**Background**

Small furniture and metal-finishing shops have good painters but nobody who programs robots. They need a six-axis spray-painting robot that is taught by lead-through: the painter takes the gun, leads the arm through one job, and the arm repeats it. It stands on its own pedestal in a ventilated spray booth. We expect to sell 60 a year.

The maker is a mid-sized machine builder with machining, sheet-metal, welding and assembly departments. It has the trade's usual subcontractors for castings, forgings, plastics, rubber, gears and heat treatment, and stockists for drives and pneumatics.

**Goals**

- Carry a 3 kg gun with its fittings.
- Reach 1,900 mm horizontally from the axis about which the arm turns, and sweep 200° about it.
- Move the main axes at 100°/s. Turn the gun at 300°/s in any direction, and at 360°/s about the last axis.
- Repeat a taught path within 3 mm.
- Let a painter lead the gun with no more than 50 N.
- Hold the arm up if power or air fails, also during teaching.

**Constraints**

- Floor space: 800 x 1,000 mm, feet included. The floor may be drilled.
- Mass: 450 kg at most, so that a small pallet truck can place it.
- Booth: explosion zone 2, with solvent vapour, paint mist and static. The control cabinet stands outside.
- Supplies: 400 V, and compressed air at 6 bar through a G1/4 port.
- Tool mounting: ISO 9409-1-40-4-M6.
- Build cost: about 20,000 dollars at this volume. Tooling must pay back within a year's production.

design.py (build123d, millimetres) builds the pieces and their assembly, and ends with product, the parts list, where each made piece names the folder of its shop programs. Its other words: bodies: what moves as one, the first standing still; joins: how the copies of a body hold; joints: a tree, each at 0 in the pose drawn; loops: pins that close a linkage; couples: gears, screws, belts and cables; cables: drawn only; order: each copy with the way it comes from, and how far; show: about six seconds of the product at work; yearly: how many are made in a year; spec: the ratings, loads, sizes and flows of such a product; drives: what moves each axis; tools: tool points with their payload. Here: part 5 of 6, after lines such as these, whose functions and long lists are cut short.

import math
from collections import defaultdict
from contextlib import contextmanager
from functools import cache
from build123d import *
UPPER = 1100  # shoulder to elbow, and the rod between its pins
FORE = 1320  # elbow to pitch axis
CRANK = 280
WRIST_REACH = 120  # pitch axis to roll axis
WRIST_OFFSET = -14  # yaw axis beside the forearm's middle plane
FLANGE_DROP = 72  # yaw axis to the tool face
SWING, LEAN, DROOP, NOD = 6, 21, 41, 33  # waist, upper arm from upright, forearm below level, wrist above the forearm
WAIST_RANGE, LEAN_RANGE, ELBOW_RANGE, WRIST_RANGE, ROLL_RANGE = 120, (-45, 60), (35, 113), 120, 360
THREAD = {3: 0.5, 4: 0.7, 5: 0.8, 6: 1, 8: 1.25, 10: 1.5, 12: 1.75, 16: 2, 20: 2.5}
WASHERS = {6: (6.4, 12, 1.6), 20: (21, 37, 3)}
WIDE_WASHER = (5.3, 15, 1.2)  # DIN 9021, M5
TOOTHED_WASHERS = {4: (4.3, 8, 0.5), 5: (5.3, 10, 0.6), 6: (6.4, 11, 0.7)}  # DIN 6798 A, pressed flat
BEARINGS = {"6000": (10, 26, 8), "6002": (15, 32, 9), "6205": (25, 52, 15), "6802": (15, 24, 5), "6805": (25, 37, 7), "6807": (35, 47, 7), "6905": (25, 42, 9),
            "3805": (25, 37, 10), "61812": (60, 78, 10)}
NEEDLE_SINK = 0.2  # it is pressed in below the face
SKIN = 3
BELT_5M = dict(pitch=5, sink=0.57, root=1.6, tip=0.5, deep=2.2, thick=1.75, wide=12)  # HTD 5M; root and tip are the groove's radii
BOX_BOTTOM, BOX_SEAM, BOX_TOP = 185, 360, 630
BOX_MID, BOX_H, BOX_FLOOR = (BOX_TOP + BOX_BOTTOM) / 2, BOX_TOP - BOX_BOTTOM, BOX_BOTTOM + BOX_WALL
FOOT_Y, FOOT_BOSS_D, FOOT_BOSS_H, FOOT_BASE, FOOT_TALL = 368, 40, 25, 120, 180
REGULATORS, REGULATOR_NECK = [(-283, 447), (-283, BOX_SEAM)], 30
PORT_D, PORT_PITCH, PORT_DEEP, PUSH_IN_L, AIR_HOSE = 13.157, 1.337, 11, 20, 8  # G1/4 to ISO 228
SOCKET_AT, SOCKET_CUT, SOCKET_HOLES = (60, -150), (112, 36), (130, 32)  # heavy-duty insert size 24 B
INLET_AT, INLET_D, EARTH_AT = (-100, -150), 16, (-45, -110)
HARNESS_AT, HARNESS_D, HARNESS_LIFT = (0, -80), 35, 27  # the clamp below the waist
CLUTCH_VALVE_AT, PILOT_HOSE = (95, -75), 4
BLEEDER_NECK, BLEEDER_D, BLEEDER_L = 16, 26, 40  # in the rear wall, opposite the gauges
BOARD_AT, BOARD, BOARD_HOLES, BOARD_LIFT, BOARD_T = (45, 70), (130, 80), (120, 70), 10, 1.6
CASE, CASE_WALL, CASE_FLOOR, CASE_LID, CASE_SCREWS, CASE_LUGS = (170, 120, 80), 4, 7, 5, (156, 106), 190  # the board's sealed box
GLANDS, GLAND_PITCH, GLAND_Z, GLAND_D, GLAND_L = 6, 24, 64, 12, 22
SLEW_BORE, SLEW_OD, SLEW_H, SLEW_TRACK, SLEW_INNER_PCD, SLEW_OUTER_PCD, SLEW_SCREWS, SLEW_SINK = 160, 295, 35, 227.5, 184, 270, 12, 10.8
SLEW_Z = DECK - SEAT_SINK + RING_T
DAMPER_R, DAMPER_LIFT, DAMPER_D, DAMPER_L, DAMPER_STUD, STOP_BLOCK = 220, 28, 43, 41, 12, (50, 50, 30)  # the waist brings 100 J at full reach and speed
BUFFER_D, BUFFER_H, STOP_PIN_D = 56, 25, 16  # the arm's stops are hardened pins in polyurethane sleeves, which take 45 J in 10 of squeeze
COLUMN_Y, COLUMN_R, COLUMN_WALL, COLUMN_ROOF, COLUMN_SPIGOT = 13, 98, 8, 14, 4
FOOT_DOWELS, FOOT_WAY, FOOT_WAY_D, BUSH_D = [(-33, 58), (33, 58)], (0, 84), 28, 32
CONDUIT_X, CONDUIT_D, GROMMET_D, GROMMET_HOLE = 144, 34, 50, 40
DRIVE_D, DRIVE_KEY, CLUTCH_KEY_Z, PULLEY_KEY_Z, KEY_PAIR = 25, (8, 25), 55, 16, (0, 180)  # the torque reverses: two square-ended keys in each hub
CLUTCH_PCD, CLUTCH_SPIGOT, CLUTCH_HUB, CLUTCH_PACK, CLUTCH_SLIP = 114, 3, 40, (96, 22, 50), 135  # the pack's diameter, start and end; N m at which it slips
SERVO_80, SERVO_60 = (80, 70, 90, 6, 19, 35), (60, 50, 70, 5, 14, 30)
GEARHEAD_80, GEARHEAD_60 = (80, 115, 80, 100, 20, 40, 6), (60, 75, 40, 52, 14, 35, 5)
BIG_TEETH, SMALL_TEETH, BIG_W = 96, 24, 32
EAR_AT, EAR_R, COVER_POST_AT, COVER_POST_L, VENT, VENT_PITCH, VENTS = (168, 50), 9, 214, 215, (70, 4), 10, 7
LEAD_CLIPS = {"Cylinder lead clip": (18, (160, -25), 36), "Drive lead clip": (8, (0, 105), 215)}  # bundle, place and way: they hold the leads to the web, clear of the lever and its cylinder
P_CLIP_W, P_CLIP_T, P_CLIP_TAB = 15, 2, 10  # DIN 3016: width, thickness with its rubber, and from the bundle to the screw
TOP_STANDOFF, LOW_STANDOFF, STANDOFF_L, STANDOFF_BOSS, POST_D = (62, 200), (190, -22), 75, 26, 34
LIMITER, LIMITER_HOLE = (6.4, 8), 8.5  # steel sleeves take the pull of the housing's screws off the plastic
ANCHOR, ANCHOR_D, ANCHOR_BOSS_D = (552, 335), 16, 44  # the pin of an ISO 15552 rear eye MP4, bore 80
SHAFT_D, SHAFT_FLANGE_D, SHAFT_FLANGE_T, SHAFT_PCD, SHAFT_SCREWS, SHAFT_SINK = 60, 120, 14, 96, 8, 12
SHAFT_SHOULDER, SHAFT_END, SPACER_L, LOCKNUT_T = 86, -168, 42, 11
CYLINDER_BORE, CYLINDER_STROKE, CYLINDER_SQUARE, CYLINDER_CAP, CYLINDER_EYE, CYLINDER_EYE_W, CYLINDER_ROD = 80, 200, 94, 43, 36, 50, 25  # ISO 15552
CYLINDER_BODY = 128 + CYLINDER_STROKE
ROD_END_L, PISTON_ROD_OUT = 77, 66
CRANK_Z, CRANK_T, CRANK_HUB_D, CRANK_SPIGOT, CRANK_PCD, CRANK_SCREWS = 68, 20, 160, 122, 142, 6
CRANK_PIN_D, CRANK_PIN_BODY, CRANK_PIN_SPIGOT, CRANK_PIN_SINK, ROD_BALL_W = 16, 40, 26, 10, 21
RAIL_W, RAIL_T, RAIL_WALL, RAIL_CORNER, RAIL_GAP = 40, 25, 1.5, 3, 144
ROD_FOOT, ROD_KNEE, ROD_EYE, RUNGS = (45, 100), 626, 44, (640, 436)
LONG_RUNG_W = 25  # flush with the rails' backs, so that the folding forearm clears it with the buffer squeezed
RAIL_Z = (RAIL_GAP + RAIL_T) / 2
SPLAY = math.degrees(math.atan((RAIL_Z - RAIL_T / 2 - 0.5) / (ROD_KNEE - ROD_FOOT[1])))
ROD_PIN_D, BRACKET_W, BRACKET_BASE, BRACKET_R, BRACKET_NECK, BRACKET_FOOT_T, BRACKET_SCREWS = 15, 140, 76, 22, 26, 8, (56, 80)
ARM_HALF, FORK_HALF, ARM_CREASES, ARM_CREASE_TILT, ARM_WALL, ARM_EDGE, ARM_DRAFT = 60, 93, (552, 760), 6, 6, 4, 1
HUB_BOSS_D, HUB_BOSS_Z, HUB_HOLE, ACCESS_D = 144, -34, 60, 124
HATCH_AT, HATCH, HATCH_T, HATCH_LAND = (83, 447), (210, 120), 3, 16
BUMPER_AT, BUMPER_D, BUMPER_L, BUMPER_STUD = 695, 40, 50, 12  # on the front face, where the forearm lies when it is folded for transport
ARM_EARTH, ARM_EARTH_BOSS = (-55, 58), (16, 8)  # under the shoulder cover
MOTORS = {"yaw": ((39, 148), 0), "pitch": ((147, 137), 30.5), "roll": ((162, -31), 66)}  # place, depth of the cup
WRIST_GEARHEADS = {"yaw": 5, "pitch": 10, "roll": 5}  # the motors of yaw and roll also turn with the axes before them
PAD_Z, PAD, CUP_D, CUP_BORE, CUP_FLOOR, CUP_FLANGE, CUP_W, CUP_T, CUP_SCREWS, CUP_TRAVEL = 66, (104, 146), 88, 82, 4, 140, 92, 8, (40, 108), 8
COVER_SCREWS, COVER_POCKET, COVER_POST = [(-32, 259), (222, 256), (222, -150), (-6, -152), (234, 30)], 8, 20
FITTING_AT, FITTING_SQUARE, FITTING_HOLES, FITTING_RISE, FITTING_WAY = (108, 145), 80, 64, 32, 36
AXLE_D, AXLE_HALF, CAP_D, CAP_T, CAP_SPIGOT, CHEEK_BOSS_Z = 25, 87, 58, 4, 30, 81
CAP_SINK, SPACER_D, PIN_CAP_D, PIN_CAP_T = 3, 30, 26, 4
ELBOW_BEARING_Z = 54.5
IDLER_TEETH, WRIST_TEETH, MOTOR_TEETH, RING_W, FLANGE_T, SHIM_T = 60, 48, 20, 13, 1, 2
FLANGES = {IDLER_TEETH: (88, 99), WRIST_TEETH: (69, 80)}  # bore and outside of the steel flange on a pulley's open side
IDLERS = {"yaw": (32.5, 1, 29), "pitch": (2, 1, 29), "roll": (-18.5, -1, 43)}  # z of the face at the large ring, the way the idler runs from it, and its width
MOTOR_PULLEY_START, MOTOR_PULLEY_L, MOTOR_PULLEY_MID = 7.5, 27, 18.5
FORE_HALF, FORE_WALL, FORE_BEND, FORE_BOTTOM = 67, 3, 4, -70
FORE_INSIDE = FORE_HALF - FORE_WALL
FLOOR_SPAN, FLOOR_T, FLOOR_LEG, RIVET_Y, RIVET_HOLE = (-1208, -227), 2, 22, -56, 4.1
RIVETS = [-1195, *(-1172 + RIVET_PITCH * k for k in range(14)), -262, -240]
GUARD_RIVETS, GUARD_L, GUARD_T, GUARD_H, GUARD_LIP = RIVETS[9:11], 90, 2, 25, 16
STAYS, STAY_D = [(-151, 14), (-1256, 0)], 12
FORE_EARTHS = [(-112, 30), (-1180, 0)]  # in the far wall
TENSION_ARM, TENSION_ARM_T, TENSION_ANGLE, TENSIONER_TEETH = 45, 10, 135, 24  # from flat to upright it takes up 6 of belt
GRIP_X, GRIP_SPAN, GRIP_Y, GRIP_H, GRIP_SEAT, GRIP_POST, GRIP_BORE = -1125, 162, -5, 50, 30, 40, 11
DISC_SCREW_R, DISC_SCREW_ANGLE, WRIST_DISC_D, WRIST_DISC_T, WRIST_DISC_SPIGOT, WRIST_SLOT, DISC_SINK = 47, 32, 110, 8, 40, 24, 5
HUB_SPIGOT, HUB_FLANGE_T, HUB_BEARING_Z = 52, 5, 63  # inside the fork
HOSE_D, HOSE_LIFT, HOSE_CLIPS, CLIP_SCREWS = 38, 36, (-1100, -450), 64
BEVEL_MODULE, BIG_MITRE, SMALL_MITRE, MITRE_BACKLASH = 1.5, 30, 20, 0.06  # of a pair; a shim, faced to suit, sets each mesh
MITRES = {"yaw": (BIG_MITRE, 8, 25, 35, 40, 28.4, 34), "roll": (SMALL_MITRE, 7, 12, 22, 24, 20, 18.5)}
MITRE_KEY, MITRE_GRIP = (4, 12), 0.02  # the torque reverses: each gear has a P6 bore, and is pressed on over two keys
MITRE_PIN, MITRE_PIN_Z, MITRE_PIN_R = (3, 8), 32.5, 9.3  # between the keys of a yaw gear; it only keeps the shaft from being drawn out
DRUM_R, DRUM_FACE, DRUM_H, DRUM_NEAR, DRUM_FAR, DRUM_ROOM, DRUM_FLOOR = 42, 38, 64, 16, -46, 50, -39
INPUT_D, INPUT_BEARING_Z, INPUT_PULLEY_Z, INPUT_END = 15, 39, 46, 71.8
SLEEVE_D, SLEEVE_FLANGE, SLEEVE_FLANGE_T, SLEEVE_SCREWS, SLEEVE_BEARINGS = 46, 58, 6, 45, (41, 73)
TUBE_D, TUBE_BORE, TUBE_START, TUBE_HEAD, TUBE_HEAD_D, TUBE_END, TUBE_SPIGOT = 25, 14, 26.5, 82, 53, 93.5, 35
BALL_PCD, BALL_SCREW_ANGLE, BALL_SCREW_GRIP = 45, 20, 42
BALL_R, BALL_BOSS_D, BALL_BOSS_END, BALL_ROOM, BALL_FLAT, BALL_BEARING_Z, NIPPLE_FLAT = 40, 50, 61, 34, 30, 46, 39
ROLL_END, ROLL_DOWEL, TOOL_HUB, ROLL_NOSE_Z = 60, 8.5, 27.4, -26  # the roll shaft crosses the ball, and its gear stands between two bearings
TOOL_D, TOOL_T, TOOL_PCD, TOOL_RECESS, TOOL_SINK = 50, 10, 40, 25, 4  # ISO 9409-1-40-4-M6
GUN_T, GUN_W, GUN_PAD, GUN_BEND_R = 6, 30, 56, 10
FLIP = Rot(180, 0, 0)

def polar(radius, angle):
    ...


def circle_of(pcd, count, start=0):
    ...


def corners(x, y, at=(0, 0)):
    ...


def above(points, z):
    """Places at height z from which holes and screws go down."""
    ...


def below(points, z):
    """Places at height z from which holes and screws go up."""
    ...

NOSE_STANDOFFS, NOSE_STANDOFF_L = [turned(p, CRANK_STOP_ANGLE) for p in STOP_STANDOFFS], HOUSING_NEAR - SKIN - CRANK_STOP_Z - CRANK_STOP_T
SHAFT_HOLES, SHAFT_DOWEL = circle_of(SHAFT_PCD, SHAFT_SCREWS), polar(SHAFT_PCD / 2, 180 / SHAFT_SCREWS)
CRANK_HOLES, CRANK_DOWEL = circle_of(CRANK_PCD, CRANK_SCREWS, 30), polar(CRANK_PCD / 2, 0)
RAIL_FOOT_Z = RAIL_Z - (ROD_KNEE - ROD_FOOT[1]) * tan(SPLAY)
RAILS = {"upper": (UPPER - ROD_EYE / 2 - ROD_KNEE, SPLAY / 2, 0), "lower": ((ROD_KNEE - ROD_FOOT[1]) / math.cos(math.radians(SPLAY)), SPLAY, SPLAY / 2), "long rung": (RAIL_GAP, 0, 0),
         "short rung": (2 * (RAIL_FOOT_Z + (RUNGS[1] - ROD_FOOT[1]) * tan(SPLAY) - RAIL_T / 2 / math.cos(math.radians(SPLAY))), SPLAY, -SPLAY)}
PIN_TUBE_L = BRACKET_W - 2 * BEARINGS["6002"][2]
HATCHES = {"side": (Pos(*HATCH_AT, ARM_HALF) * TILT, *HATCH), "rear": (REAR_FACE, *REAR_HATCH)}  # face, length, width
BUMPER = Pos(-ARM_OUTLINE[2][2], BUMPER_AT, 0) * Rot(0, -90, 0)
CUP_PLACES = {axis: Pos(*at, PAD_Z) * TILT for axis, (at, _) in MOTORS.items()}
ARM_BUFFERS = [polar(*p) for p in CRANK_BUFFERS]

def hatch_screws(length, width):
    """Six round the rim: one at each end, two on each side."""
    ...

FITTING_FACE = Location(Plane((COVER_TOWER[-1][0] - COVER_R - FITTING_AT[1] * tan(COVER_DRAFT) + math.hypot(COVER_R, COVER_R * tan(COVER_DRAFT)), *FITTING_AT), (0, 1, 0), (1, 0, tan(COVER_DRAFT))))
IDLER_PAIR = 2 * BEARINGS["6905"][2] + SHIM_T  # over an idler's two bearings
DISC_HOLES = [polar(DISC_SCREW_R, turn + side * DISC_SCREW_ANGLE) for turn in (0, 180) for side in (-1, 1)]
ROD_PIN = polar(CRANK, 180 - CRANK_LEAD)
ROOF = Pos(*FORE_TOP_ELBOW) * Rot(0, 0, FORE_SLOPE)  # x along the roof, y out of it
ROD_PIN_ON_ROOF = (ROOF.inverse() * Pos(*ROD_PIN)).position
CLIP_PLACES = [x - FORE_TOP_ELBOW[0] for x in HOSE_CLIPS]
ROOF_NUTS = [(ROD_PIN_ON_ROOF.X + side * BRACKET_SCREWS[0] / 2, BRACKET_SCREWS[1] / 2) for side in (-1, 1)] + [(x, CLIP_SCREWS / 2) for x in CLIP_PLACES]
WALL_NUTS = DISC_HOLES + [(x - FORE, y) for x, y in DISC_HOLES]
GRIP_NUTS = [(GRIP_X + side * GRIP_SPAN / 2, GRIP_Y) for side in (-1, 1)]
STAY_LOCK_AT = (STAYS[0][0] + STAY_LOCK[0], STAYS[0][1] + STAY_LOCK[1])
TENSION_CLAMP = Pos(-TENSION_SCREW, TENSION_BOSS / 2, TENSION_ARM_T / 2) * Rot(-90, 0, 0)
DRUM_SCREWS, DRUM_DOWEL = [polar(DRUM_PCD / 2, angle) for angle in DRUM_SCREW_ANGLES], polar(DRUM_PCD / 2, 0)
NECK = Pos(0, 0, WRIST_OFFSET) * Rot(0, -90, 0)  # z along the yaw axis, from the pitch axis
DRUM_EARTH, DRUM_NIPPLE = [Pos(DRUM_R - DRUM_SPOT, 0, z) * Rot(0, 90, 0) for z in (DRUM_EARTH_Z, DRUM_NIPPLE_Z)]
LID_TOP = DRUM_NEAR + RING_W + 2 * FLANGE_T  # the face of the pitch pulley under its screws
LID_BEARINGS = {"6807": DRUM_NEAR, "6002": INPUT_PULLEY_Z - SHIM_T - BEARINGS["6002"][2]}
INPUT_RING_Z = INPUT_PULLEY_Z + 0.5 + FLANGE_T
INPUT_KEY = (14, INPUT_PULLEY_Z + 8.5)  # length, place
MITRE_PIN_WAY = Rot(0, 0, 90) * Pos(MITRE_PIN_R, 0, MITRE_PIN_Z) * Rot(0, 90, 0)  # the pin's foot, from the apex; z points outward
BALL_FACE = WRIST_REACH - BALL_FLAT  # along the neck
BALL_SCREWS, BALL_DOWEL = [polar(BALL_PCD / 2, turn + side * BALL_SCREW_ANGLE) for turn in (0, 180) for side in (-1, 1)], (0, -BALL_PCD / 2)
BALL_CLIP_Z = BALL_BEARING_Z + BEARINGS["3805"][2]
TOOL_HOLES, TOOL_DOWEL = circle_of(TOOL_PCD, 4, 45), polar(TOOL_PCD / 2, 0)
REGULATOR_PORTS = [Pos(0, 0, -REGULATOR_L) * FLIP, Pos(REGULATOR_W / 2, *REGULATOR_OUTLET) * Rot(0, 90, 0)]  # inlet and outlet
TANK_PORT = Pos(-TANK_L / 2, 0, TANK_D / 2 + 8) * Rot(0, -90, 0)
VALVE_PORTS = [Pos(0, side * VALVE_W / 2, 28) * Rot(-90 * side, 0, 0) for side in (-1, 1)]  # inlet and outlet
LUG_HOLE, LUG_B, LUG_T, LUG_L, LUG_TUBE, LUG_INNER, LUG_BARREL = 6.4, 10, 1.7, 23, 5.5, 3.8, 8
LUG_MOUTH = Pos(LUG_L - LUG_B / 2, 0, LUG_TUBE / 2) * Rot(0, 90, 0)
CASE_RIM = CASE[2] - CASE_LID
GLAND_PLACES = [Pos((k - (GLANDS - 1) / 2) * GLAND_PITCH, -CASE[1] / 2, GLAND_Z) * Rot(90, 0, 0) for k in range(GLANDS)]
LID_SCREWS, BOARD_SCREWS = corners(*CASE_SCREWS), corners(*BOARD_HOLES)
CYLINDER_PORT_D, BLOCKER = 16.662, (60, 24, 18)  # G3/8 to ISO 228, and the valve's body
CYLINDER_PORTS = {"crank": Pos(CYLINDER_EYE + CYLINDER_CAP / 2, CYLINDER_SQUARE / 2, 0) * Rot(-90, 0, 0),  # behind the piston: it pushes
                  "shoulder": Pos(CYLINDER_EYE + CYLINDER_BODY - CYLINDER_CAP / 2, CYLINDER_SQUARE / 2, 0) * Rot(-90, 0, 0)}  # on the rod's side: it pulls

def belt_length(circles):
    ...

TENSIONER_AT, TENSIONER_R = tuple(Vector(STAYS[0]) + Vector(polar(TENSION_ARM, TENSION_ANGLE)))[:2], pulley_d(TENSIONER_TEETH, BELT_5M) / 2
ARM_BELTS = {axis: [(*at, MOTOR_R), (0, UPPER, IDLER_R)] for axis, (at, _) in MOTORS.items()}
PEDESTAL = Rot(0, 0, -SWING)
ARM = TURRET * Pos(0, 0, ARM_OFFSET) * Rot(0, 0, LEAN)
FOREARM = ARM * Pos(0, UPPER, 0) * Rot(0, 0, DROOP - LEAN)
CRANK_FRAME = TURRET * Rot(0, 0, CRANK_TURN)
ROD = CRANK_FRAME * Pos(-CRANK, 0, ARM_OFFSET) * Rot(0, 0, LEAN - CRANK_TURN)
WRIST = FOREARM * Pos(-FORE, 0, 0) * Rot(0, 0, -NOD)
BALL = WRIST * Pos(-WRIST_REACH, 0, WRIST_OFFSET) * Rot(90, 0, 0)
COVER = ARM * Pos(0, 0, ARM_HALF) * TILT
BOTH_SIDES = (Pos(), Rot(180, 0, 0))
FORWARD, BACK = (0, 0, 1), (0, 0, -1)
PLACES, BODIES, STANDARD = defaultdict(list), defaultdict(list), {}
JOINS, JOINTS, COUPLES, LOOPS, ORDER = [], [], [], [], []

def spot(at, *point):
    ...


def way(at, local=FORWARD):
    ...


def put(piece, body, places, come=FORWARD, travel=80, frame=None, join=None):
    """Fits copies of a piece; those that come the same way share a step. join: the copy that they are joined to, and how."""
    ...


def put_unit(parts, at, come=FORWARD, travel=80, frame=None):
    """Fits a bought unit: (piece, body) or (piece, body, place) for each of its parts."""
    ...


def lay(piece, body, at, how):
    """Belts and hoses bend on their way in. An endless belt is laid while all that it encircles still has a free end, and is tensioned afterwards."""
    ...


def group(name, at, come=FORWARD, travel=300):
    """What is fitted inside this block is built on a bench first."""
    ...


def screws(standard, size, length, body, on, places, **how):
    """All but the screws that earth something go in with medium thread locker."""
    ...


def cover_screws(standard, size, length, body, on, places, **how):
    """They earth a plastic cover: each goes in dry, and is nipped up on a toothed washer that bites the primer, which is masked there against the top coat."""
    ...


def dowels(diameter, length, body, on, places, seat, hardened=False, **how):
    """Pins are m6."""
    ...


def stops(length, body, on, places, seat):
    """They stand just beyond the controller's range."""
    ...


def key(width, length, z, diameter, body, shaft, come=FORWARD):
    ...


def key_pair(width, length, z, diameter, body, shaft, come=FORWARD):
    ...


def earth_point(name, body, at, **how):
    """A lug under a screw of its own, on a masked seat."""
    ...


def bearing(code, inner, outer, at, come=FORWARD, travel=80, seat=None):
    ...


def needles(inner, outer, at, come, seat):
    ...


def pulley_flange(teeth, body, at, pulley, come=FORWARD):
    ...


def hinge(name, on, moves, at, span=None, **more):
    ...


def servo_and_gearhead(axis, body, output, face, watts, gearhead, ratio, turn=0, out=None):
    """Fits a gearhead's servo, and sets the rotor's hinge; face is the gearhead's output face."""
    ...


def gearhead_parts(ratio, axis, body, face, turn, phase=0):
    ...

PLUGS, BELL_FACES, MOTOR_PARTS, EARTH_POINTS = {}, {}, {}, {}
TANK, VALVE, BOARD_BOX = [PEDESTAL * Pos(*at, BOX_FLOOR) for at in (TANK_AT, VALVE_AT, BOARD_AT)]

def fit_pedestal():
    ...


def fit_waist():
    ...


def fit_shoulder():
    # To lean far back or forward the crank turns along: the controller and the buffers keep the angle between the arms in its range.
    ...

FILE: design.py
def fit_upper_arm():
    put("Crank", "crank", CRANK_FRAME * Pos(0, 0, CRANK_Z))
    screws("ISO10642", 8, 35, "crank", CRANK_FRAME, above(CRANK_HOLES, CRANK_Z + CRANK_T))
    put("Crank pin", "crank", CRANK_FRAME * Pos(-CRANK, 0, CRANK_Z + CRANK_T))
    screws("ISO10642", 10, 30, "crank", CRANK_FRAME, below([(-CRANK, 0)], CRANK_Z))
    with group("upper arm", ARM, travel=80):
        stops(45, "upper arm", ARM, below(ARM_BUFFERS, -ARM_HALF), put("Upper arm", "upper arm", ARM))
    screws("ISO4762", 10, 25, "upper arm", ARM, above(SHAFT_HOLES, HUB_BOSS_Z), travel=140)
    earth_point("upper arm", "upper arm", ARM * Pos(*ARM_EARTH, ARM_HALF + ARM_EARTH_BOSS[1]) * Rot(0, 0, -45))
    put("Arm bumper", "upper arm", ARM * BUMPER, travel=30)
    for axis, (_, depth) in MOTORS.items():
        cup = ARM * CUP_PLACES[axis]
        face, moving, turn = cup * Pos(0, 0, -depth) * FLIP, f"{axis} drive", -90 if axis == "roll" else 90
        with group(f"{axis} drive", cup, travel=140):
            with group(f"{axis} gearmotor", face):
                gearhead = put_unit(gearhead_parts(WRIST_GEARHEADS[axis], axis, "upper arm", face, turn), face)
                MOTOR_PARTS[axis] = servo_and_gearhead(axis, "upper arm", gearhead, face, 400, GEARHEAD_60, WRIST_GEARHEADS[axis], turn)
            put(f"{axis.capitalize()} cup", "upper arm", cup, BACK, 140)
            screws("ISO10642", 5, 12, "upper arm", face, above(circle_of(GEARHEAD_60[3], 4), CUP_FLOOR), travel=50)
            put("Motor pulley", moving, face * Pos(0, 0, MOTOR_PULLEY_START))
            screws("ISO4026", 4, 6, moving, face, [Pos(-13, 0, MOTOR_PULLEY_START + 5) * Rot(0, -90, 0)], travel=50)
        put("Washer M6", "upper arm", [cup * p for p in above(corners(*CUP_SCREWS), CUP_T)], travel=220)
        screws("ISO4762", 6, 20, "upper arm", cup, above(corners(*CUP_SCREWS), CUP_T + WASHERS[6][2]), travel=220)
        hinge(moving, "upper arm", moving, face)


def fit_rod():
    with group("rod", ROD, travel=100):
        foot = put("Rod foot", "rod", ROD * Pos(0, ROD_FOOT[0], 0) * Rot(-90, 0, 0))
        for side in (ROD, ROD * Rot(0, 180, 0)):  # TIG, in a jig
            lower = put("Lower rail", "rod", side * Pos(0, ROD_FOOT[1], RAIL_FOOT_Z) * Rot(SPLAY, 0, 0), (1, 0, 0), join=(foot, "weld"))
            upper = put("Upper rail", "rod", side * Pos(0, ROD_KNEE, RAIL_Z), (1, 0, 0), join=(lower, "weld"))
            put("Rod eye", "rod", side * Pos(0, UPPER, RAIL_Z), (1, 0, 0), join=(upper, "weld"))
        for name, x, y, rails in (("Long rung", (RAIL_W - LONG_RUNG_W) / 2, RUNGS[0], "Upper rail"), ("Short rung", 0, RUNGS[1], "Lower rail")):
            rung = put(name, "rod", ROD * Pos(x, y, -RAILS[name.lower()][0] / 2) * Rot(90, 0, 0), (1, 0, 0))
            JOINS.extend([rung, f"{rails}-{k}", "weld"] for k in (1, 2))
        with group("rod end", ROD, (0, -1, 0), 80):
            put_unit([("Rod end", "rod"), ("Rod end ball", "crank")], ROD)
            put("Rod end nut", "rod", ROD * Pos(0, ROD_FOOT[0], 0) * Rot(90, 0, 0), BACK)
    put("Pin cap", "crank", ROD * Pos(0, 0, ROD_BALL_W / 2))
    screws("ISO7380", 6, 16, "crank", ROD, above([(0, 0)], ROD_BALL_W / 2 + PIN_CAP_T))
    hinge("rod", "crank", "rod", ROD)
    LOOPS.append({"between": ["rod", "forearm"], "at": spot(FOREARM, *ROD_PIN, 0), "axis": way(ROD)})


def mitre(kind, body, at, shaft, come=BACK):
    """Presses a mitre gear on over its two keys; at is its apex."""
    _, _, bore, _, _, _, z = MITRES[kind]
    key_pair(*MITRE_KEY, z, bore, body, at, [(0, 0, 3), (0, 50 * come[2], 0)])
    gear = put(f"{kind.capitalize()} gear", body, at, come, 60, join=(shaft, "press"))
    if kind == "yaw":
        dowels(*MITRE_PIN, body, at, [MITRE_PIN_WAY], gear, hardened=True, travel=40)
    return gear


THRUST_PLACE = Pos(0, 0, MITRES["roll"][4] + 1)  # behind a roll gear

def fit_wrist():
    """Built on a bench, from the drum out to the gun bracket and the two input pulleys."""
    neck = WRIST * NECK
    near, far = WRIST * Rot(0, 0, 180 + 180 / BIG_MITRE), WRIST * Rot(0, 180, 0)
    spindle = neck * Rot(0, 0, 180 / SMALL_MITRE)
    put("Drum", "pitch", WRIST)
    bearing("6802", "roll input", "pitch", far * Pos(0, 0, INPUT_BEARING_Z), BACK, travel=100)
    with group("neck", neck, travel=60):
        put("Neck sleeve", "pitch", neck)
        for z, come in zip(SLEEVE_BEARINGS, (BACK, FORWARD)):
            bearing("6805", "yaw", "pitch", neck * Pos(0, 0, z), come)
        with group("yaw tube", neck, travel=80):
            tube = put("Yaw tube", "yaw", neck)
            for apex in (neck, neck * Pos(0, 0, WRIST_REACH) * FLIP):
                needles("roll spindle", "yaw", apex * Pos(0, 0, TUBE_START + NEEDLE_SINK), BACK, tube)
        yaw_out = mitre("yaw", "yaw", neck, tube)
        with group("spindle", neck, BACK, 130):
            shaft = put("Roll spindle", "roll spindle", spindle)
            spindle_rear = mitre("roll", "roll spindle", spindle, shaft)
            put("Thrust washer", "roll spindle", spindle * THRUST_PLACE, travel=100)
        front = spindle * Pos(0, 0, WRIST_REACH) * FLIP
        put("Thrust washer", "roll spindle", front * THRUST_PLACE, BACK, 30)
        spindle_front = mitre("roll", "roll spindle", front, shaft)
    screws("ISO4762", 4, 12, "pitch", neck, above(corners(SLEEVE_SCREWS, SLEEVE_SCREWS), DRUM_FACE + SLEEVE_FLANGE_T), travel=80)
    dowels(3, 10, "yaw", neck, above([BALL_DOWEL], BALL_FACE - 6), tube, hardened=True)
    with group("ball", BALL, (-1, 0, 0), 80):
        ball = put("Ball", "yaw", BALL)
        bearing("6000", "roll", "yaw", BALL * Pos(0, 0, ROLL_NOSE_Z), travel=100, seat=ball)
    screws("ISO4762", 4, 50, "yaw", neck, above(BALL_SCREWS, BALL_FACE + BALL_SCREW_GRIP), travel=90)
    put("Grease nipple", "yaw", BALL * Pos(-NIPPLE_FLAT, 0, 0) * Rot(0, -90, 0))
    with group("roll shaft", BALL, travel=100):
        shaft = put("Roll shaft", "roll", BALL)
        roll_out = mitre("roll", "roll", BALL, shaft)
        put("Roll shim", "roll", BALL * Pos(0, 0, BALL_BEARING_Z - SHIM_T))
        bearing("3805", "roll", "yaw", BALL * Pos(0, 0, BALL_BEARING_Z))
        dowels(4, 12, "roll", BALL, above([(0, ROLL_DOWEL)], ROLL_END - 5), shaft)
    put("Ball circlip", "yaw", BALL * Pos(0, 0, BALL_CLIP_Z + 0.05), join=(ball, "snap"))
    flange = put("Tool flange", "roll", BALL)
    screws("ISO10642", 6, 16, "roll", BALL, above([(0, 0)], FLANGE_DROP - TOOL_SINK))
    dowels(6, 12, "roll", BALL, above([TOOL_DOWEL], FLANGE_DROP + GUN_T - 12), flange)
    put("Gun bracket", "roll", BALL * Pos(0, 0, FLANGE_DROP))
    screws("ISO7380", 6, 16, "roll", BALL, above(TOOL_HOLES, FLANGE_DROP + GUN_T))
    dowels(4, 16, "pitch", WRIST, above([DRUM_DOWEL], DRUM_NEAR - 6), "Drum-1")
    with group("roll input", WRIST, travel=130):
        apex = far * Pos(0, 0, -WRIST_OFFSET) * FLIP
        roll_in = mitre("roll", "roll input", apex, put("Roll input shaft", "roll input", far), FORWARD)
        put("Thrust washer", "roll input", apex * THRUST_PLACE, travel=30)
        put("Input shim", "roll input", far * Pos(0, 0, INPUT_BEARING_Z - SHIM_T))
    put("Input shim", "roll input", far * Pos(0, 0, INPUT_PULLEY_Z - SHIM_T))
    with group("drum lid", WRIST, travel=60):
        shaft = put("Yaw input shaft", "yaw input", near)
        needles("roll input", "yaw input", near * Pos(0, 0, WRIST_OFFSET + TUBE_START + NEEDLE_SINK), BACK, shaft)
        yaw_in = mitre("yaw", "yaw input", near * Pos(0, 0, WRIST_OFFSET), shaft)
        put("Input shim", "yaw input", near * Pos(0, 0, LID_BEARINGS["6002"] - SHIM_T))
        with group("pitch pulley", WRIST, travel=80):
            pulleys = {"pitch": put("Pitch pulley", "pitch", WRIST)}
            put("Small pulley flange", "pitch", WRIST * Pos(0, 0, DRUM_NEAR), BACK, 20)  # the drum's face shuts it in
            for code in ("6002", "6807"):
                bearing(code, "yaw input", "pitch", near * Pos(0, 0, LID_BEARINGS[code]), BACK, seat=pulleys["pitch"])
        put("Input shim", "yaw input", near * Pos(0, 0, INPUT_PULLEY_Z - SHIM_T))
    screws("ISO4762", 4, 25, "pitch", WRIST, above(DRUM_SCREWS, LID_TOP), travel=70)
    put("Grease nipple", "pitch", WRIST * DRUM_NIPPLE)
    earth_point("drum", "pitch", WRIST * DRUM_EARTH)
    for axis, at in (("yaw", near), ("roll", far)):
        key(5, *INPUT_KEY, INPUT_D, f"{axis} input", at)
        with group(f"{axis} pulley", at, travel=80):
            pulleys[axis] = put("Input pulley", f"{axis} input", at)
            pulley_flange(WRIST_TEETH, f"{axis} input", at * Pos(0, 0, INPUT_RING_Z + RING_W), pulleys[axis])
    hinge("pitch", "forearm", "pitch", WRIST, (NOD - WRIST_RANGE, NOD + WRIST_RANGE))
    hinge("yaw", "pitch", "yaw", neck, (-WRIST_RANGE, WRIST_RANGE))
    hinge("roll", "yaw", "roll", BALL, (-ROLL_RANGE, ROLL_RANGE))
    hinge("roll spindle", "yaw", "roll spindle", neck)
    hinge("yaw input", "pitch", "yaw input", near)
    hinge("roll input", "yaw input", "roll input", near)
    COUPLES.extend([{"follows": "yaw input", "drive": "yaw", "ratio": -1, "between": [yaw_in, yaw_out]},
                    {"follows": "roll spindle", "drive": "roll", "ratio": 1, "between": [spindle_front, roll_out]},
                    {"follows": "roll input", "drive": "roll spindle", "ratio": -1, "between": [roll_in, spindle_rear]}])
    return pulleys


def ring_z(axis, small):
    """The middle of an idler's large or small ring."""
    face, sense, width = IDLERS[axis]
    return face + sense * (width - FLANGE_T - RING_W / 2 if small else FLANGE_T + RING_W / 2)


def fit_wrist_drive():
    """Wrist, stays, idlers and the three belts round them are laid out on a bench; the idlers get their axle only in the fork."""
    with group("wrist", FOREARM, (-1, 0, 0), 150):
        pulleys = fit_wrist()
    put("Stay", "forearm", FOREARM * Pos(*STAYS[1]), (0, -1, 0), 120)
    with group("tensioners", FOREARM, (0, -1, 0), 150):
        stay = put("Tension stay", "forearm", FOREARM * Pos(*STAYS[0]))
        for axis in ("roll", "pitch", "yaw"):
            sense = IDLERS[axis][1]
            face = ring_z(axis, True) - sense * (2 + RING_W / 2)
            arm = FOREARM * Pos(*STAYS[0], face - TENSION_ARM_T * (sense > 0)) * Rot(0, 0, TENSION_ANGLE)
            with group(f"{axis} tensioner", FOREARM, travel=140):
                put("Tension arm", "forearm", arm, join=(stay, "clamp"))
                put("Tensioner", "forearm", FOREARM * Pos(*TENSIONER_AT, face) * BOTH_SIDES[sense < 0], travel=30)
                screws("ISO4762", 5, 20, "forearm", arm, [TENSION_CLAMP])
    idlers, wide = {}, BEARINGS["6905"][2]
    for axis, beyond in (("roll", "Long spacer"), ("pitch", "Idler spacer"), ("yaw", "Thin spacer")):
        (face, sense, width), body = IDLERS[axis], f"{axis} idler"
        at = FOREARM * Pos(0, 0, face) * BOTH_SIDES[sense < 0]
        with group(body, FOREARM, (1, 0, 0), 150):
            idlers[axis] = put("Roll idler" if axis == "roll" else "Idler", body, at)
            pulley_flange(IDLER_TEETH, body, at, idlers[axis], BACK)
            pulley_flange(WRIST_TEETH, body, at * Pos(0, 0, width - FLANGE_T), idlers[axis])
            bearing("6905", "upper arm", body, at, BACK, seat=idlers[axis])
            put("Thin spacer", "upper arm", at * Pos(0, 0, wide))
            bearing("6905", "upper arm", body, at * Pos(0, 0, IDLER_PAIR - wide), seat=idlers[axis])
            put(beyond, "upper arm", at * Pos(0, 0, IDLER_PAIR))
        hinge(body, "forearm", body, FOREARM)
        band = lay("Forearm belt", "forearm", FOREARM * Pos(0, 0, ring_z(axis, True)), "wound")
        COUPLES.append({"follows": body, "drive": axis if axis == "pitch" else f"{axis} input", "between": [idlers[axis], pulleys[axis]], "belt": band})
    return idlers


def fit_forearm():
    sides = [FOREARM, FOREARM * FLIP]  # z out of the near and the far wall
    roof = FOREARM * ROOF * Rot(-90, 0, 0)  # z out of the roof
    hinge("elbow", "upper arm", "forearm", FOREARM, [90 - DROOP + LEAN - angle for angle in ELBOW_RANGE[::-1]])
    with group("forearm", ARM, (*polar(1, 145), 0), 400):
        halves = [put("Near forearm half", "forearm", FOREARM)]
        halves.append(put("Far forearm half", "forearm", FOREARM, BACK, join=(halves[0], "weld")))  # TIG butt seam, ground flush
        for half, side, sign, nuts in zip(halves, sides, (1, -1), (WALL_NUTS + GRIP_NUTS, WALL_NUTS)):
            put("Clinch nut", "forearm", [side * p for p in below([(x, sign * y) for x, y in nuts], FORE_INSIDE)], [(0, 0, -20), (0, -sign * 200, 0)], frame=side, join=(half, "press"))
            put("Clinch nut", "forearm", [roof * p for p in below([(x, -sign * z) for x, z in ROOF_NUTS], -FORE_WALL)], travel=220, join=(half, "press"))
        with group("wrist drive", FOREARM, [(-78, 0, 0), (0, -250, 0)]):  # up through the open underside, then back along the slots in the nose
            idlers = fit_wrist_drive()
        screws("ISO7380", 6, 12, "forearm", FOREARM, below(FORE_EARTHS, -FORE_HALF))
        for name, at, turn in zip(("elbow", "wrist"), above(FORE_EARTHS, -FORE_INSIDE), (0, 180)):
            put("Earth lug", "forearm", FOREARM * at * Rot(0, 0, turn), [(0, 0, 20), (0, -200, 0)], frame=FOREARM)
            put("Nut M6", "forearm", FOREARM * at * Pos(0, 0, LUG_T), [(0, 0, 20), (0, -200, 0)])
            EARTH_POINTS[name] = ("forearm", FOREARM * at * Rot(0, 0, turn) * LUG_MOUTH)
        screws("ISO7380", 5, 12, "forearm", FOREARM, above(STAYS, FORE_HALF) + below([*STAYS, STAY_LOCK_AT], -FORE_HALF))
        for side, axis in zip(sides, ("yaw", "roll")):
            disc = side * Pos(-FORE, 0, 0)
            with group(f"{axis} disc", disc, travel=40):
                put("Wrist disc", "forearm", disc * Pos(0, 0, FORE_HALF))
                bearing("6002", f"{axis} input", "forearm", disc * Pos(0, 0, HUB_BEARING_Z), BACK)
            screws("ISO4762", 5, 8, "forearm", disc, above(DISC_HOLES, FORE_HALF + WRIST_DISC_T - DISC_SINK))
            cap = HUB_BEARING_Z + BEARINGS["6002"][2]
            put("Wrist cap", f"{axis} input", disc * Pos(0, 0, cap))
            screws("ISO7380", 6, 12, f"{axis} input", disc, above([(0, 0)], cap + PIN_CAP_T))
        for side in sides:
            with group(f"hub {len(PLACES['Forearm hub']) + 1}", side, travel=40):
                bearing("6905", "upper arm", "forearm", side * Pos(0, 0, ELBOW_BEARING_Z), BACK, seat=put("Forearm hub", "forearm", side * Pos(0, 0, FORE_HALF)))
            screws("ISO7380", 5, 10, "forearm", side, above(DISC_HOLES, FORE_HALF + HUB_FLANGE_T))
        put("Forearm floor", "forearm", FOREARM, (0, -1, 0))
        for turn in (0, 180):
            side, sign = FOREARM * Rot(0, turn, 0), -1 if turn else 1
            put("Edge guard", "forearm", side * Pos(sign * sum(GUARD_RIVETS) / 2, 0, FORE_HALF))
            put("Short rivet", "forearm", [side * p for p in above([(sign * x, RIVET_Y) for x in RIVETS if x not in GUARD_RIVETS], FORE_HALF)], travel=20)
            put("Long rivet", "forearm", [side * p for p in above([(sign * x, RIVET_Y) for x in GUARD_RIVETS], FORE_HALF + GUARD_T)], travel=20)
        grip = put("Grip", "forearm", FOREARM * Pos(GRIP_X, GRIP_Y, FORE_HALF))
        screws("ISO4762", 5, GRIP_SEAT + 5, "forearm", FOREARM, above(GRIP_NUTS, FORE_HALF + GRIP_SEAT))
        put("Grip cap", "forearm", [FOREARM * at for at in above(GRIP_NUTS, FORE_HALF + GRIP_POST)], travel=20, join=(grip, "press"))
        bracket = FOREARM * ROOF * Pos(ROD_PIN_ON_ROOF)
        put("Rod bracket", "forearm", bracket, (0, 1, 0))
        screws("ISO4762", 5, 14, "forearm", roof, above(corners(*BRACKET_SCREWS, (ROD_PIN_ON_ROOF.X, 0)), BRACKET_FOOT_T), travel=70)
        put("Pin tube", "rod", bracket * Pos(0, 0, -PIN_TUBE_L / 2), travel=150)
        for side in BOTH_SIDES:
            bearing("6002", "rod", "forearm", bracket * side * Pos(0, 0, BRACKET_W / 2 - BEARINGS["6002"][2]))
        clips = put("Hose clip", "forearm", [roof * Pos(x, 0, 0) for x in CLIP_PLACES])
        screws("ISO4762", 5, 10, "forearm", roof, above([(x, side * CLIP_SCREWS / 2) for x in CLIP_PLACES for side in (-1, 1)], 5), travel=70)
    for k, axis in enumerate(MOTORS):  # with the cups slid up: between two idlers at the elbow, and round the free end of the motor's pulley
        band = lay(f"{axis.capitalize()} belt", "upper arm", ARM * Pos(0, 0, ring_z(axis, False)), "wound")
        COUPLES.append({"follows": f"{axis} drive", "drive": f"{axis} idler", "between": [f"Motor pulley-{k + 1}", idlers[axis]], "belt": band})
    put("Gap spacer", "upper arm", FOREARM * Pos(0, 0, IDLERS["roll"][0]), [(-110, -20, 0), (-60, -110, 0), (0, 0, 300)])
    put("Elbow axle", "upper arm", FOREARM, travel=200)
    for side in sides:
        put("Elbow cap", "upper arm", side)
        screws("ISO10642", 8, 20, "upper arm", side, above([(0, 0)], FORK_HALF - CAP_SINK + CAP_T))
    put("Pin shim", "rod", [bracket * side * Pos(0, 0, BRACKET_W / 2) for side in BOTH_SIDES], (0, 1, 0), frame=ROD)
    put("Rod pin", "rod", bracket, travel=220)
    for side in BOTH_SIDES:
        put("Pin cap", "rod", bracket * side * Pos(0, 0, RAIL_GAP / 2 + RAIL_T))
        screws("ISO7380", 6, 16, "rod", bracket * side, above([(0, 0)], RAIL_GAP / 2 + RAIL_T + PIN_CAP_T))
    hose = lay("Paint hose", "forearm", FOREARM, "threaded")
    JOINS.extend([hose, clip, "clamp"] for clip in clips)


def fit_covers():
    for name, (face, length, width) in HATCHES.items():
        put(f"{name.capitalize()} hatch", "upper arm", ARM * face * Pos(0, 0, -HATCH_T))
        screws("ISO10642", 3, 10, "upper arm", ARM * face, above(hatch_screws(length, width), 0))
    fitting, holes = COVER * FITTING_FACE, corners(FITTING_HOLES, FITTING_HOLES)
    with group("shoulder cover", COVER, travel=260):
        put("Shoulder cover", "upper arm", COVER)
        put("Conduit elbow", "upper arm", fitting)
        screws("ISO7380", 5, 16, "upper arm", fitting, above(holes, 6))
        for piece, z in (("Wide washer", -SKIN), ("Nut M5", -SKIN - WIDE_WASHER[2])):
            put(piece, "upper arm", [fitting * p for p in below(holes, z)], [(-40, 0, 0), (0, 0, -260)], frame=COVER)
    cover_screws("ISO4762", 5, 12, "upper arm", COVER, above(COVER_SCREWS, COVER_POST + SKIN), travel=380)


for fit in (fit_pedestal, fit_waist, fit_shoulder, fit_upper_arm, fit_rod, fit_forearm, fit_covers):
    fit()

# ================================================================ pieces
YELLOW, BLACK, BARE = "#e9b213 paint", "#18181a paint", "aluminium"
STEEL, ALLOY, BAR, HARD_BAR, SHEET, CASTING = "mild steel S235", "alloy steel 42CrMo4", "aluminium 6061-T6", "aluminium 7075-T6", "aluminium 5052-H32", "aluminium A356"
MADE = [(STEEL, BLACK, "Lower shell, Upper shell, Panel frame, Top plate, Stop block, Foot channel, Foot boss, Side panel"),
        (STEEL, YELLOW, "Crank, Upper rail, Lower rail, Long rung, Short rung, Rod eye, Rod foot"),
        (STEEL, "blackened steel", "Striker, Crank stop, Shaft spacer, Cone spacer, Pin tube, Short bearing spacer, Long bearing spacer, End washer"),
        (ALLOY, "blackened steel", "Waist wheel, Waist pinion, Short drive shaft, Long drive shaft, Shoulder shaft, Lever, Lever pin, Anchor pin, Elbow axle, Roll shaft"),
        ("case-hardening steel 16MnCr5", "ground steel", "Roll input shaft, Roll spindle"),
        ("stainless steel 303", "stainless steel", "Crank pin, Rod pin, Pin shim, Input shim, Roll shim, Thin spacer, Idler spacer, Gap spacer, Long spacer, Yaw input shaft, Yaw tube, Tool flange"),
        (BAR, BARE, "Centring ring, Waist bell, Shoulder bell, Crank bell, Yaw cup, Pitch cup, Roll cup, Elbow cap, Forearm hub, Stay, Tension stay, Tension arm, Pin cap, Wrist disc, Drum, Neck sleeve, Ball"),
        (BAR, "black anodised aluminium", "Rod bracket, Wrist cap"),
        (HARD_BAR, BARE, "Shoulder pulley, Crank pulley, Idler, Roll idler, Pitch pulley, Input pulley"),
        (SHEET, YELLOW, "Near forearm half, Far forearm half, Forearm floor, Drive cover, Drive cover flange, Drive cover end"), (SHEET, BLACK, "Side hatch, Rear hatch, Edge guard"), (SHEET, BARE, "Gun bracket"),
        (CASTING, YELLOW, "Column"), (CASTING, BARE, "Head"), (CASTING, BLACK, "Upper arm"),
        ("ABS", YELLOW, "Near disc cover, Far disc cover, Housing shell, Housing nose, Housing lid, Shoulder cover"), ("PA12", YELLOW, "Front neck cover, Rear neck cover"),
        ("foam", "black rubber", "Panel gasket"), ("FR4", "green", "Clutch board")]
FOLDERS = {"Wrist cap": "pin_cap", "Clutch board": "board"}


def thread(male, size, start, end, pitch=None):
    return {"male": male, "d": size, "pitch": pitch or THREAD[size], "from": list(start), "to": list(end)}


def along_z(male, size, points, start, end, pitch=None):
    return [thread(male, size, (*p, start), (*p, end), pitch) for p in points]


def ports(places, size=PORT_D):
    """G1/4 or G3/8 to ISO 228."""
    return [thread(False, size, spot(at), spot(at, 0, 0, -PORT_DEEP), PORT_PITCH) for at in places]


def unit(name, material, finish, grams, threads=None, **more):
    return {"bought": name, "material": material, "finish": finish, "grams": grams, **({"threads": threads} if threads else {}), **more}


def gearhead_pieces(ratio, gearhead, servo, grams):
    name = f"low-backlash planetary gearbox, size {gearhead[0]}, {ratio}:1"
    threads = along_z(False, servo[3], circle_of(servo[2], 4, 45), -gearhead[1], 14 - gearhead[1]) + (along_z(False, 5, circle_of(gearhead[3], 4), 0, -10) if gearhead is GEARHEAD_60 else [])
    return {f"Gearhead {ratio} case": unit(name, "steel", "blackened steel", round(0.69 * grams), threads), f"Gearhead {ratio} output": unit(name, "steel", "steel", round(0.25 * grams)),
            f"Gearhead {ratio} input": unit(name, "steel", "steel", round(0.06 * grams))}


def servo_pieces(watts, grams):
    name = f"AC servo motor 400 V {watts} W 3000 rpm with holding brake, absolute encoder and thermal protector (PTC), {EX}"
    return {f"Servo {watts} W": unit(name, "aluminium", "black paint", round(0.75 * grams)), f"Servo {watts} W rotor": unit(name, "steel", "steel", round(0.25 * grams))}


AXIS, EX = [(0, 0)], "IP65, Ex ec IIB T3 Gc"
SLEW, TAPER = "bolted crossed roller bearing 160 x 295 x 35, static 173 kN", "tapered roller bearing 30212 J2/Q"
CLUTCH = f"flange-mounted multi-plate friction clutch, spring-engaged, released by air at 4 bar, slips at {CLUTCH_SLIP} N m, Ex h IIB T3 Gc"
ENCODER = f"hollow-shaft absolute multi-turn encoder 24 V 1 W, bore {DRIVE_D}, with clamp ring and cable gland, {EX}"
EX_BOX = f"die-cast terminal box {CASE[0]} x {CASE[1]} x {CASE[2]} with silicone lid gasket, tapped for its glands, IP66, Ex eb IIC Gb"
NEEDLE_BEARING = "drawn cup needle bearing HK1210, 12 x 16 x 10"
CYLINDER = f"low-friction air cylinder ISO 15552, bore {CYLINDER_BORE}, stroke {CYLINDER_STROKE}, rod 20 longer, with rear eye MP4"
ROD_END, PISTON_EYE = "maintenance-free rod end SAKB 16 F, male M16", "maintenance-free rod end SIKB 20 F, female M20 x 1.5"
PISTON_THREAD = CYLINDER_EYE + CYLINDER_BODY + PISTON_ROD_OUT
BOUGHT = {
    **servo_pieces(750, 3800), **servo_pieces(1000, 4600), **servo_pieces(400, 2000),
    **gearhead_pieces(20, GEARHEAD_80, SERVO_80, 3300), **gearhead_pieces(25, GEARHEAD_80, SERVO_80, 3300), **gearhead_pieces(10, GEARHEAD_60, SERVO_60, 1000),
    **gearhead_pieces(5, GEARHEAD_60, SERVO_60, 1000),
    "Clutch housing": unit(CLUTCH, "aluminium", "black anodised aluminium", 1500, along_z(False, 6, circle_of(GEARHEAD_80[3], 4), 0, 14)), "Clutch hubs": unit(CLUTCH, "steel", "steel", 1700),
    "Encoder housing": unit(ENCODER, "aluminium", "black anodised aluminium", 230), "Encoder ring": unit(ENCODER, "steel", "steel", 150),
    "Needle cup": unit(NEEDLE_BEARING, "case-hardened sheet steel", "bright steel", 2.53), "Needles": unit(NEEDLE_BEARING, "bearing steel 100Cr6 needles in a steel cage", "bright steel", 2.07),
    "Thrust washer": unit("steel-backed PTFE thrust washer 12 x 24 x 1.5", "steel", "bronze", 3.7),
    **{f"{name} pulley flange": unit(f"steel flange for a timing pulley, {FLANGES[teeth][1]} x {FLANGES[teeth][0]} H8 x {FLANGE_T}", "zinc steel", "zinc steel", grams)
       for name, teeth, grams in (("Large", IDLER_TEETH, 13), ("Small", WRIST_TEETH, 10))},
    "Waist bearing outer ring": unit(SLEW, "bearing steel", "ground steel", 6546),
    "Waist bearing inner ring": unit(SLEW, "bearing steel", "ground steel", 4854, along_z(False, 10, circle_of(SLEW_INNER_PCD, SLEW_SCREWS), 0, SLEW_H)),
    "Taper bearing cup": unit(TAPER, "bearing steel", "ground steel", 290), "Taper bearing cone": unit(TAPER, "bearing steel", "ground steel", 590),
    "Nilos ring": unit("Nilos sealing washer 30212 AV", "zinc steel", "zinc steel", 25),
    "Lock washer": unit("lock washer MB12 to DIN 5406", "steel", "steel", 25),
    "Shaft nut": unit("bearing nut KM12, M60 x 2", "steel", "steel", 170, along_z(False, SHAFT_D, AXIS, 0, LOCKNUT_T, 2)),
    "Cylinder barrel": unit(CYLINDER, "aluminium", BARE, 3200, ports(CYLINDER_PORTS.values(), CYLINDER_PORT_D)),
    "Blocking valve": unit(f"normally shut 2/2 solenoid blocking valve 24 V 2 W with window pressure switch and a throttled gauge port on the cylinder's side, banjo G3/8 to {AIR_HOSE} mm hose, {EX}", "aluminium", BARE, 130, along_z(True, CYLINDER_PORT_D, AXIS, -9, 0, PORT_PITCH)),
    "Silencer": unit("flat sintered silencer G3/8", "brass", "brass", 22, along_z(True, CYLINDER_PORT_D, AXIS, -8, 0, PORT_PITCH)),
    "Cylinder piston": unit(CYLINDER, "steel", "chrome", 1350, [thread(True, 20, (PISTON_THREAD + 40, 0, 0), (PISTON_THREAD, 0, 0), 1.5)]),
    "Piston eye": unit(PISTON_EYE, "zinc steel", "zinc steel", 286, [thread(False, 20, (-ROD_END_L, 0, 0), (33 - ROD_END_L, 0, 0), 1.5)]), "Piston eye ball": unit(PISTON_EYE, "bearing steel", "ground steel", 85),
    "Rod end": unit(ROD_END, "zinc steel", "zinc steel", 132, [thread(True, 16, (0, 66, 0), (0, 26, 0))]), "Rod end ball": unit(ROD_END, "bearing steel", "ground steel", 53),
    "Piston nut": {"bought": "ISO4035 M20x1.5"}, "Rod end nut": {"bought": "ISO4035 M16"}, "Foot nut": {"bought": "ISO4032 M20"}, "Nut M5": {"bought": "ISO4032 M5"}, "Nut M6": {"bought": "ISO4032 M6"},
    "Wide washer": unit("wide washer DIN 9021 5.3 x 15 x 1.2", "zinc steel", "zinc steel", 1.5), "Clinch nut": {"bought": "CLINCH M5"}, "Floor nut": {"bought": "CLINCH M6"},
    **{f"Washer M{size}": {"bought": f"ISO7089 M{size}"} for size in WASHERS},
    "Heavy washer M8": unit("heavy washer DIN 7349 8.4 x 21 x 4", "zinc steel", "zinc steel", 9),
    **{f"Toothed washer M{size}": unit(f"serrated lock washer DIN 6798 A {bore}", "stainless steel", "stainless steel", round(0.006 * (outside ** 2 - bore ** 2) * thick, 1)) for size, (bore, outside, thick) in TOOTHED_WASHERS.items()},
    "Anchor circlip": unit(f"circlip A {ANCHOR_D} to DIN 471", "spring steel", "blackened steel", 0.8),
    "Ball circlip": unit("circlip J 37 to DIN 472", "spring steel", "blackened steel", 3.7),
    "Short rivet": unit("blind rivet ISO 15977 4 x 8, dome head", "aluminium", YELLOW, 0.6, set=True), "Long rivet": unit("blind rivet ISO 15977 4 x 12, dome head", "aluminium", BLACK, 0.7, set=True),
    "Buffer": unit(f"polyurethane sleeve {BUFFER_D} x {STOP_PIN_D} x {BUFFER_H}, 90 Shore A", "rubber", "black rubber", 66),
    "Waist damper": unit(f"axial elastomer profile damper {DAMPER_D} x {DAMPER_L}, stroke 18, 150 J, stud M8", "TPU", "black rubber", 55, along_z(True, 8, AXIS, -DAMPER_STUD, 0)),
    "Arm bumper": unit(f"rubber bumper {BUMPER_D} x {BUMPER_L}, stud M8", "rubber", "black rubber", 85, along_z(True, 8, AXIS, -BUMPER_STUD, 0)),
    **{name: unit(f"hexagon standoff M6 x {length}, male and female", "zinc steel", "zinc steel", round(0.66 * length), along_z(True, 6, AXIS, -10, 0) + along_z(False, 6, AXIS, length, length - 14))
       for name, length in (("Housing standoff", STANDOFF_L), ("Nose standoff", NOSE_STANDOFF_L), ("Cover post", COVER_POST_L))},
    "Limiter": unit(f"compression limiter sleeve {LIMITER[0]} x {LIMITER[1]} x {SKIN}", "zinc steel", "zinc steel", 0.4),
    "Board standoff": unit(f"hexagon standoff M3 x {BOARD_LIFT}, male and female", "brass", "brass", 2, along_z(True, 3, AXIS, -4, 0) + along_z(False, 3, AXIS, BOARD_LIFT, 2)),
    "Levelling foot": unit(f"bolt-down levelling foot {FOOT_BASE} with two anchor holes, stem M20 x {FOOT_TALL - 42}, 30 kN", "zinc steel", "zinc steel", 1650, along_z(True, 20, AXIS, FOOT_TALL, 42)),
    "Gauge": unit("panel pressure gauge 40, 0 to 10 bar, back entry, with clamp", "steel", "white plastic", 75),
    "Regulator": unit("precision pressure regulator G1/4, 0.1 to 8 bar, relieving, with locking knob", "aluminium", "black plastic", 330, ports(REGULATOR_PORTS) + along_z(True, REGULATOR_NECK, AXIS, 13, 0, 1.5)),
    "Push-in fitting": unit(f"push-in fitting G1/4 to {AIR_HOSE} mm hose", "brass", "nickel", 20, along_z(True, PORT_D, AXIS, -8, 0, PORT_PITCH)),
    "Air distributor": unit(f"push-in distributor G1/4 to four {AIR_HOSE} mm hoses", "brass", "nickel", 55, along_z(True, PORT_D, AXIS, -8, 0, PORT_PITCH)),
    "Pilot distributor": unit(f"push-in distributor G1/4 to three {PILOT_HOSE} mm hoses", "brass", "nickel", 40, along_z(True, PORT_D, AXIS, -8, 0, PORT_PITCH)),
    "Bleed valve": unit(f"lockable manual bleed valve with gauge port, panel neck M16 x 1, for {PILOT_HOSE} mm hoses", "aluminium", "black anodised aluminium", 70, along_z(True, BLEEDER_NECK, AXIS, 12, 0, 1)),
    "Harness clamp": unit(f"two-part rubber-lined cable clamp {HARNESS_D}, stud M6", "zinc steel", "zinc steel", 55, along_z(True, 6, AXIS, -10, 0)),
    **{name: unit(f"rubber-lined P-clip DIN 3016, {size} x {P_CLIP_W}, for M6", "zinc steel", "zinc steel", round(4 + 0.5 * size)) for name, (size, *_) in LEAD_CLIPS.items()},

    "Harness bush": unit(f"slit strain-relief bush {BUSH_D} x {FOOT_WAY_D} x {COLUMN_ROOF}", "rubber", "black rubber", 3),
    "Earth lug": unit("bare ring terminal 6 mm2, M6", "copper, tinned", "tin", 2.1),
    "Regulator nut": unit("panel nut M30 x 1.5", "PA6", "black plastic", 6, along_z(False, REGULATOR_NECK, AXIS, 0, 7, 1.5)),
    "Air inlet": unit("bulkhead push-in fitting G1/4 to 8 mm hose, M16 x 1", "brass", "nickel", 40, along_z(True, INLET_D, AXIS, 16, 0, 1) + along_z(False, PORT_D, AXIS, -14, PORT_DEEP - 14, PORT_PITCH)),
    "Inlet nut": unit("panel nut M16 x 1", "brass", "nickel", 8, along_z(False, INLET_D, AXIS, 0, 5, 1)),
    "Air tank": unit("air reservoir 2 l, 16 bar, with feet and drain valve", "stainless steel", "stainless steel", 1700, ports([TANK_PORT])),
    "Valve block": unit(f"3/2 shut-off solenoid valve 24 V 3 W with check valve and pressure switch, G1/4, {EX}", "aluminium", BARE, 520, ports(VALVE_PORTS)),
    "Clutch valve": unit(f"two-channel 3/2 safety exhaust solenoid valve 24 V 5 W with monitored spools, G1/4, {EX}", "aluminium", BARE, 560, ports(VALVE_PORTS)),
    "Socket": unit(f"heavy-duty modular bulkhead connector size 24 B, 500 V 16 A, keyed, with screwed lock, {EX}", "aluminium", "grey paint", 380),
    "Board box": unit(EX_BOX, "aluminium", "grey paint", 850, [*along_z(False, 4, LID_SCREWS, CASE_RIM, CASE_RIM - 14), *along_z(False, 3, BOARD_SCREWS, CASE_FLOOR, 2),
                                                               *[thread(False, GLAND_D, spot(at), spot(at, 0, 0, -CASE_WALL), 1.5) for at in GLAND_PLACES]]),
    "Board box lid": unit(EX_BOX, "aluminium", "grey paint", 270),
    "Cable gland": unit("cable gland M12 x 1.5 with O-ring, for 3 to 6.5 mm, IP68, Ex eb", "brass", "nickel", 18, along_z(True, GLAND_D, AXIS, -8, 0, 1.5)),
    "Grommet": unit(f"conduit grommet for {CONDUIT_D} mm, hole {GROMMET_HOLE}", "rubber", "black rubber", 14),
    "Conduit elbow": unit("flanged 90 degree conduit fitting NW29", "PA6", "black plastic", 110),
    "Grip": unit(f"bow handle, hole spacing {GRIP_SPAN}", "PA6", "black plastic", 90), "Grip cap": unit(f"screw cover cap for a hole of {GRIP_BORE}", "PA6", "#e9a013 plastic", 0.5),
    "Hose clip": unit(f"conduit clip {HOSE_D}, two-hole base", "PA6", "black plastic", 20),
    "Paint hose": unit(f"rubber sleeve hose {HOSE_D} x 3", "rubber", "black rubber", 400),
    "Grease nipple": unit("short grease nipple H1, M6", "zinc steel", "zinc steel", 3.1, along_z(True, 6, AXIS, -5.5, 0)),
    "Drive pulley": unit(f"timing pulley HTD 8M, {SMALL_TEETH} teeth, 30 wide, bore {DRIVE_D} with two keyways", "steel", "blackened steel", 520),
    "Motor pulley": unit(f"timing pulley HTD 5M, {MOTOR_TEETH} teeth, bore 14 with keyway", "aluminium", BARE, 35, [thread(False, 4, (-13, 0, 5), (-7, 0, 5))]),
    "Tensioner": unit(f"flanged idler pulley HTD 5M, {TENSIONER_TEETH} teeth, with ball bearings and stud M6", "aluminium", BARE, 55, along_z(True, 6, AXIS, -TENSION_ARM_T, 0)),
    "Main belt": unit("high-torque timing belt HTD 880-8M-30, cast polyurethane with carbon cords and fabric-faced teeth, working pull 4.5 kN", "TPU", "black rubber", 130),
    "Forearm belt": unit(f"steel-cord timing belt HTD {2 * FORE + BELT_5M['pitch'] * WRIST_TEETH}-5M-12", "TPU", "black rubber", 140),
    **{f"{axis.capitalize()} belt": unit(f"steel-cord timing belt HTD {belt_length(circles)}-5M-12", "TPU", "black rubber", 110) for axis, circles in ARM_BELTS.items()},
    **{name: unit(f"case-hardened and lapped mitre gear, 16MnCr5, module {BEVEL_MODULE}, {MITRES[kind][0]} teeth, bore {MITRES[kind][2]} P6 with two keyways, hub ground to g5", "alloy steel", "blackened steel", grams)
       for name, kind, grams in (("Yaw gear", "yaw", 110), ("Roll gear", "roll", 35))},
}

# ================================================================ cables and air
# The six servo drives, the 24 V supply and the safety relay stand in the cabinet; all leads end at the pedestal's socket.
# 400 V rail, 10 A, from the cabinet's 10 A breaker and contactor: one drive and one hybrid cable (phases, brake, feedback, earth) for each servo.
#   Waist 750 W, 6 A peak; shoulder and crank 1 kW, 8 A peak, on 1.5 mm2. Pitch, yaw and roll 400 W, 5 A peak, on 0.75 mm2, through the conduit.
#   Each drive switches its servo's brake (24 V, 0.5 A) and trips on its PTC. The stop button and booth door open the contactor and both safe-torque-off channels.
# 24 V power rail, 0.6 A: to the clutch board (J1), fused there at 1 A. The stop circuit (J3.1 to J3.6) holds the supply valve (J4, 0.13 A) and the blocking valve on each cylinder (J5, J6, 0.08 A each).
#   From the stop circuit the teach chain runs through the pressure switches of the tank (J4) and of both cylinders (J5, J6: shut within 0.3 bar of the floating pressure)
#   to the two channels of the enabling switch (J3.5 to J3.4 and J3.3). Each channel pulls one force-guided relay; the two in series feed the clutch valve (J2, 0.21 A), whose air opens the three clutches.
#   The safety relay reads back their break contacts and the valve's spools (J3.2). In teaching it also trips when J3.5 falls or a joint encoder shows overspeed.
#   Any stop vents the clutches, and traps the air in both cylinders. The clutches shut on the braked servos at any speed: their plates slip, so no gearhead sees more than 135 N m.
#   The wrist has no clutches: in teaching its brakes are open, its drives only offset drag and weight under a safe torque limit, and their encoders record. The enabling switch comes with the gun's teaching handle.
# 24 V logic rail, 0.2 A: the three joint encoders (SSI inputs of the controller).
# Earth: from the socket to a screw of its own in the floor, and on to one in the column; the wrist servos' cables earth the upper arm, and leads between lugs the forearm and the drum.
#   Conductive grease carries static from the gun bracket to the drum, and the covers' primer carries it to the toothed washers under their screws.
# For zone 2 of a ventilated booth: every electric unit and the socket are Ex ec, and all that switches stands in the cabinet outside, but for the board.
#   That lies in an IP66 Ex e box with a gland for each lead; its plugs are screwed fast, and its relays and fuse are sealed (Ex nC).
# Air at 6 bar: inlet, valve block, tank; from there the clutch valve, and one regulator, blocking valve and cylinder each for the shoulder and the crank.
#   Each gauge is fed from the cylinder's side of its blocking valve, by way of a bleed valve: it shows trapped air too. Before work on the arm, bleed both to zero and padlock them open.
# A lead is drawn to the face of its socket or terminal, without its plug
def lead(diameter, finish, *points):
    return {"d": diameter, "finish": finish, "through": [list(point) for point in points]}


def via(body, frame, *points):
    return [(body, spot(frame, *point)) for point in points]


def plug(axis, run=45):
    body, at = PLUGS[axis]
    return [(body, spot(at, 0, 0, run), way(at, BACK)), (body, spot(at), way(at, BACK))]


def into_bell(axis, at):
    """The end of a lead or hose at a drive's encoder or clutch."""
    body, face = BELL_FACES[axis]
    return mouth(face * at, 14, False, body)


def socket(k, straight=64):
    x, y = SOCKET_AT[0] + 9 * k - 45, SOCKET_AT[1] + (7 if k % 2 else -7)
    return [("pedestal", spot(PEDESTAL, x, y, BOX_BOTTOM + 20 + z), [0, 0, 1]) for z in (0, straight)]


def clamped(k):
    """A place in the clamp where the harness's twisting length begins: seven thick leads round seven thin ones, and two thin ones outside."""
    x, z = polar(12.8, 360 * k / 7) if k < 7 else polar(4.5 * (k < 13), 60 * k) if k < 14 else polar(15.4, 180 / 7 * (-1) ** k)
    return [("pedestal", spot(PEDESTAL, HARNESS_AT[0] + x, HARNESS_AT[1] + y, BOX_FLOOR + STANDOFF_L + HARNESS_LIFT + z), way(PEDESTAL, (0, 1, 0))) for y in (-12, 12)]


def mouth(at, run=25, out=True, body="pedestal"):
    """A hose's or lead's straight end in a fitting."""
    points = [(body, spot(at, 0, 0, z), way(at, FORWARD if out else BACK)) for z in (0, run)]
    return points if out else points[::-1]


def earth(name, out=True):
    body, at = EARTH_POINTS[name]
    return mouth(at, 3, out, body)


def terminal(k):
    """From a plug on the board out through its gland."""
    (x, y), gland = TERMINALS[k], BOARD_BOX * GLAND_PLACES[TERMINAL_GLANDS[k]]
    rise = [("pedestal", spot(BOARD_BOX, x, y, CASE_FLOOR + BOARD_LIFT + z), [0, 0, 1]) for z in (BOARD_T, 26)]
    return [*rise, *via("pedestal", BOARD_BOX, *[(x, 0, GLAND_Z)] * (y > 0)), *[("pedestal", spot(gland, 0, 0, z), way(gland)) for z in (-10, GLAND_L + 2)]]


def backward(points):
    return [(body, at, *[[-v for v in along] for along in rest]) for body, at, *rest in points[::-1]]


def onto_coil(valve):
    return mouth(valve * Pos(0, 0, 85), 15, out=False)


def through_waist(x, y):
    """Up the middle of the waist bearing, with a free length that takes the twist."""
    return [("pedestal", [x, y, 430], [0, 0, 1]), ("turret", [x, y, SLEW_Z + 10], [0, 0, 1])]
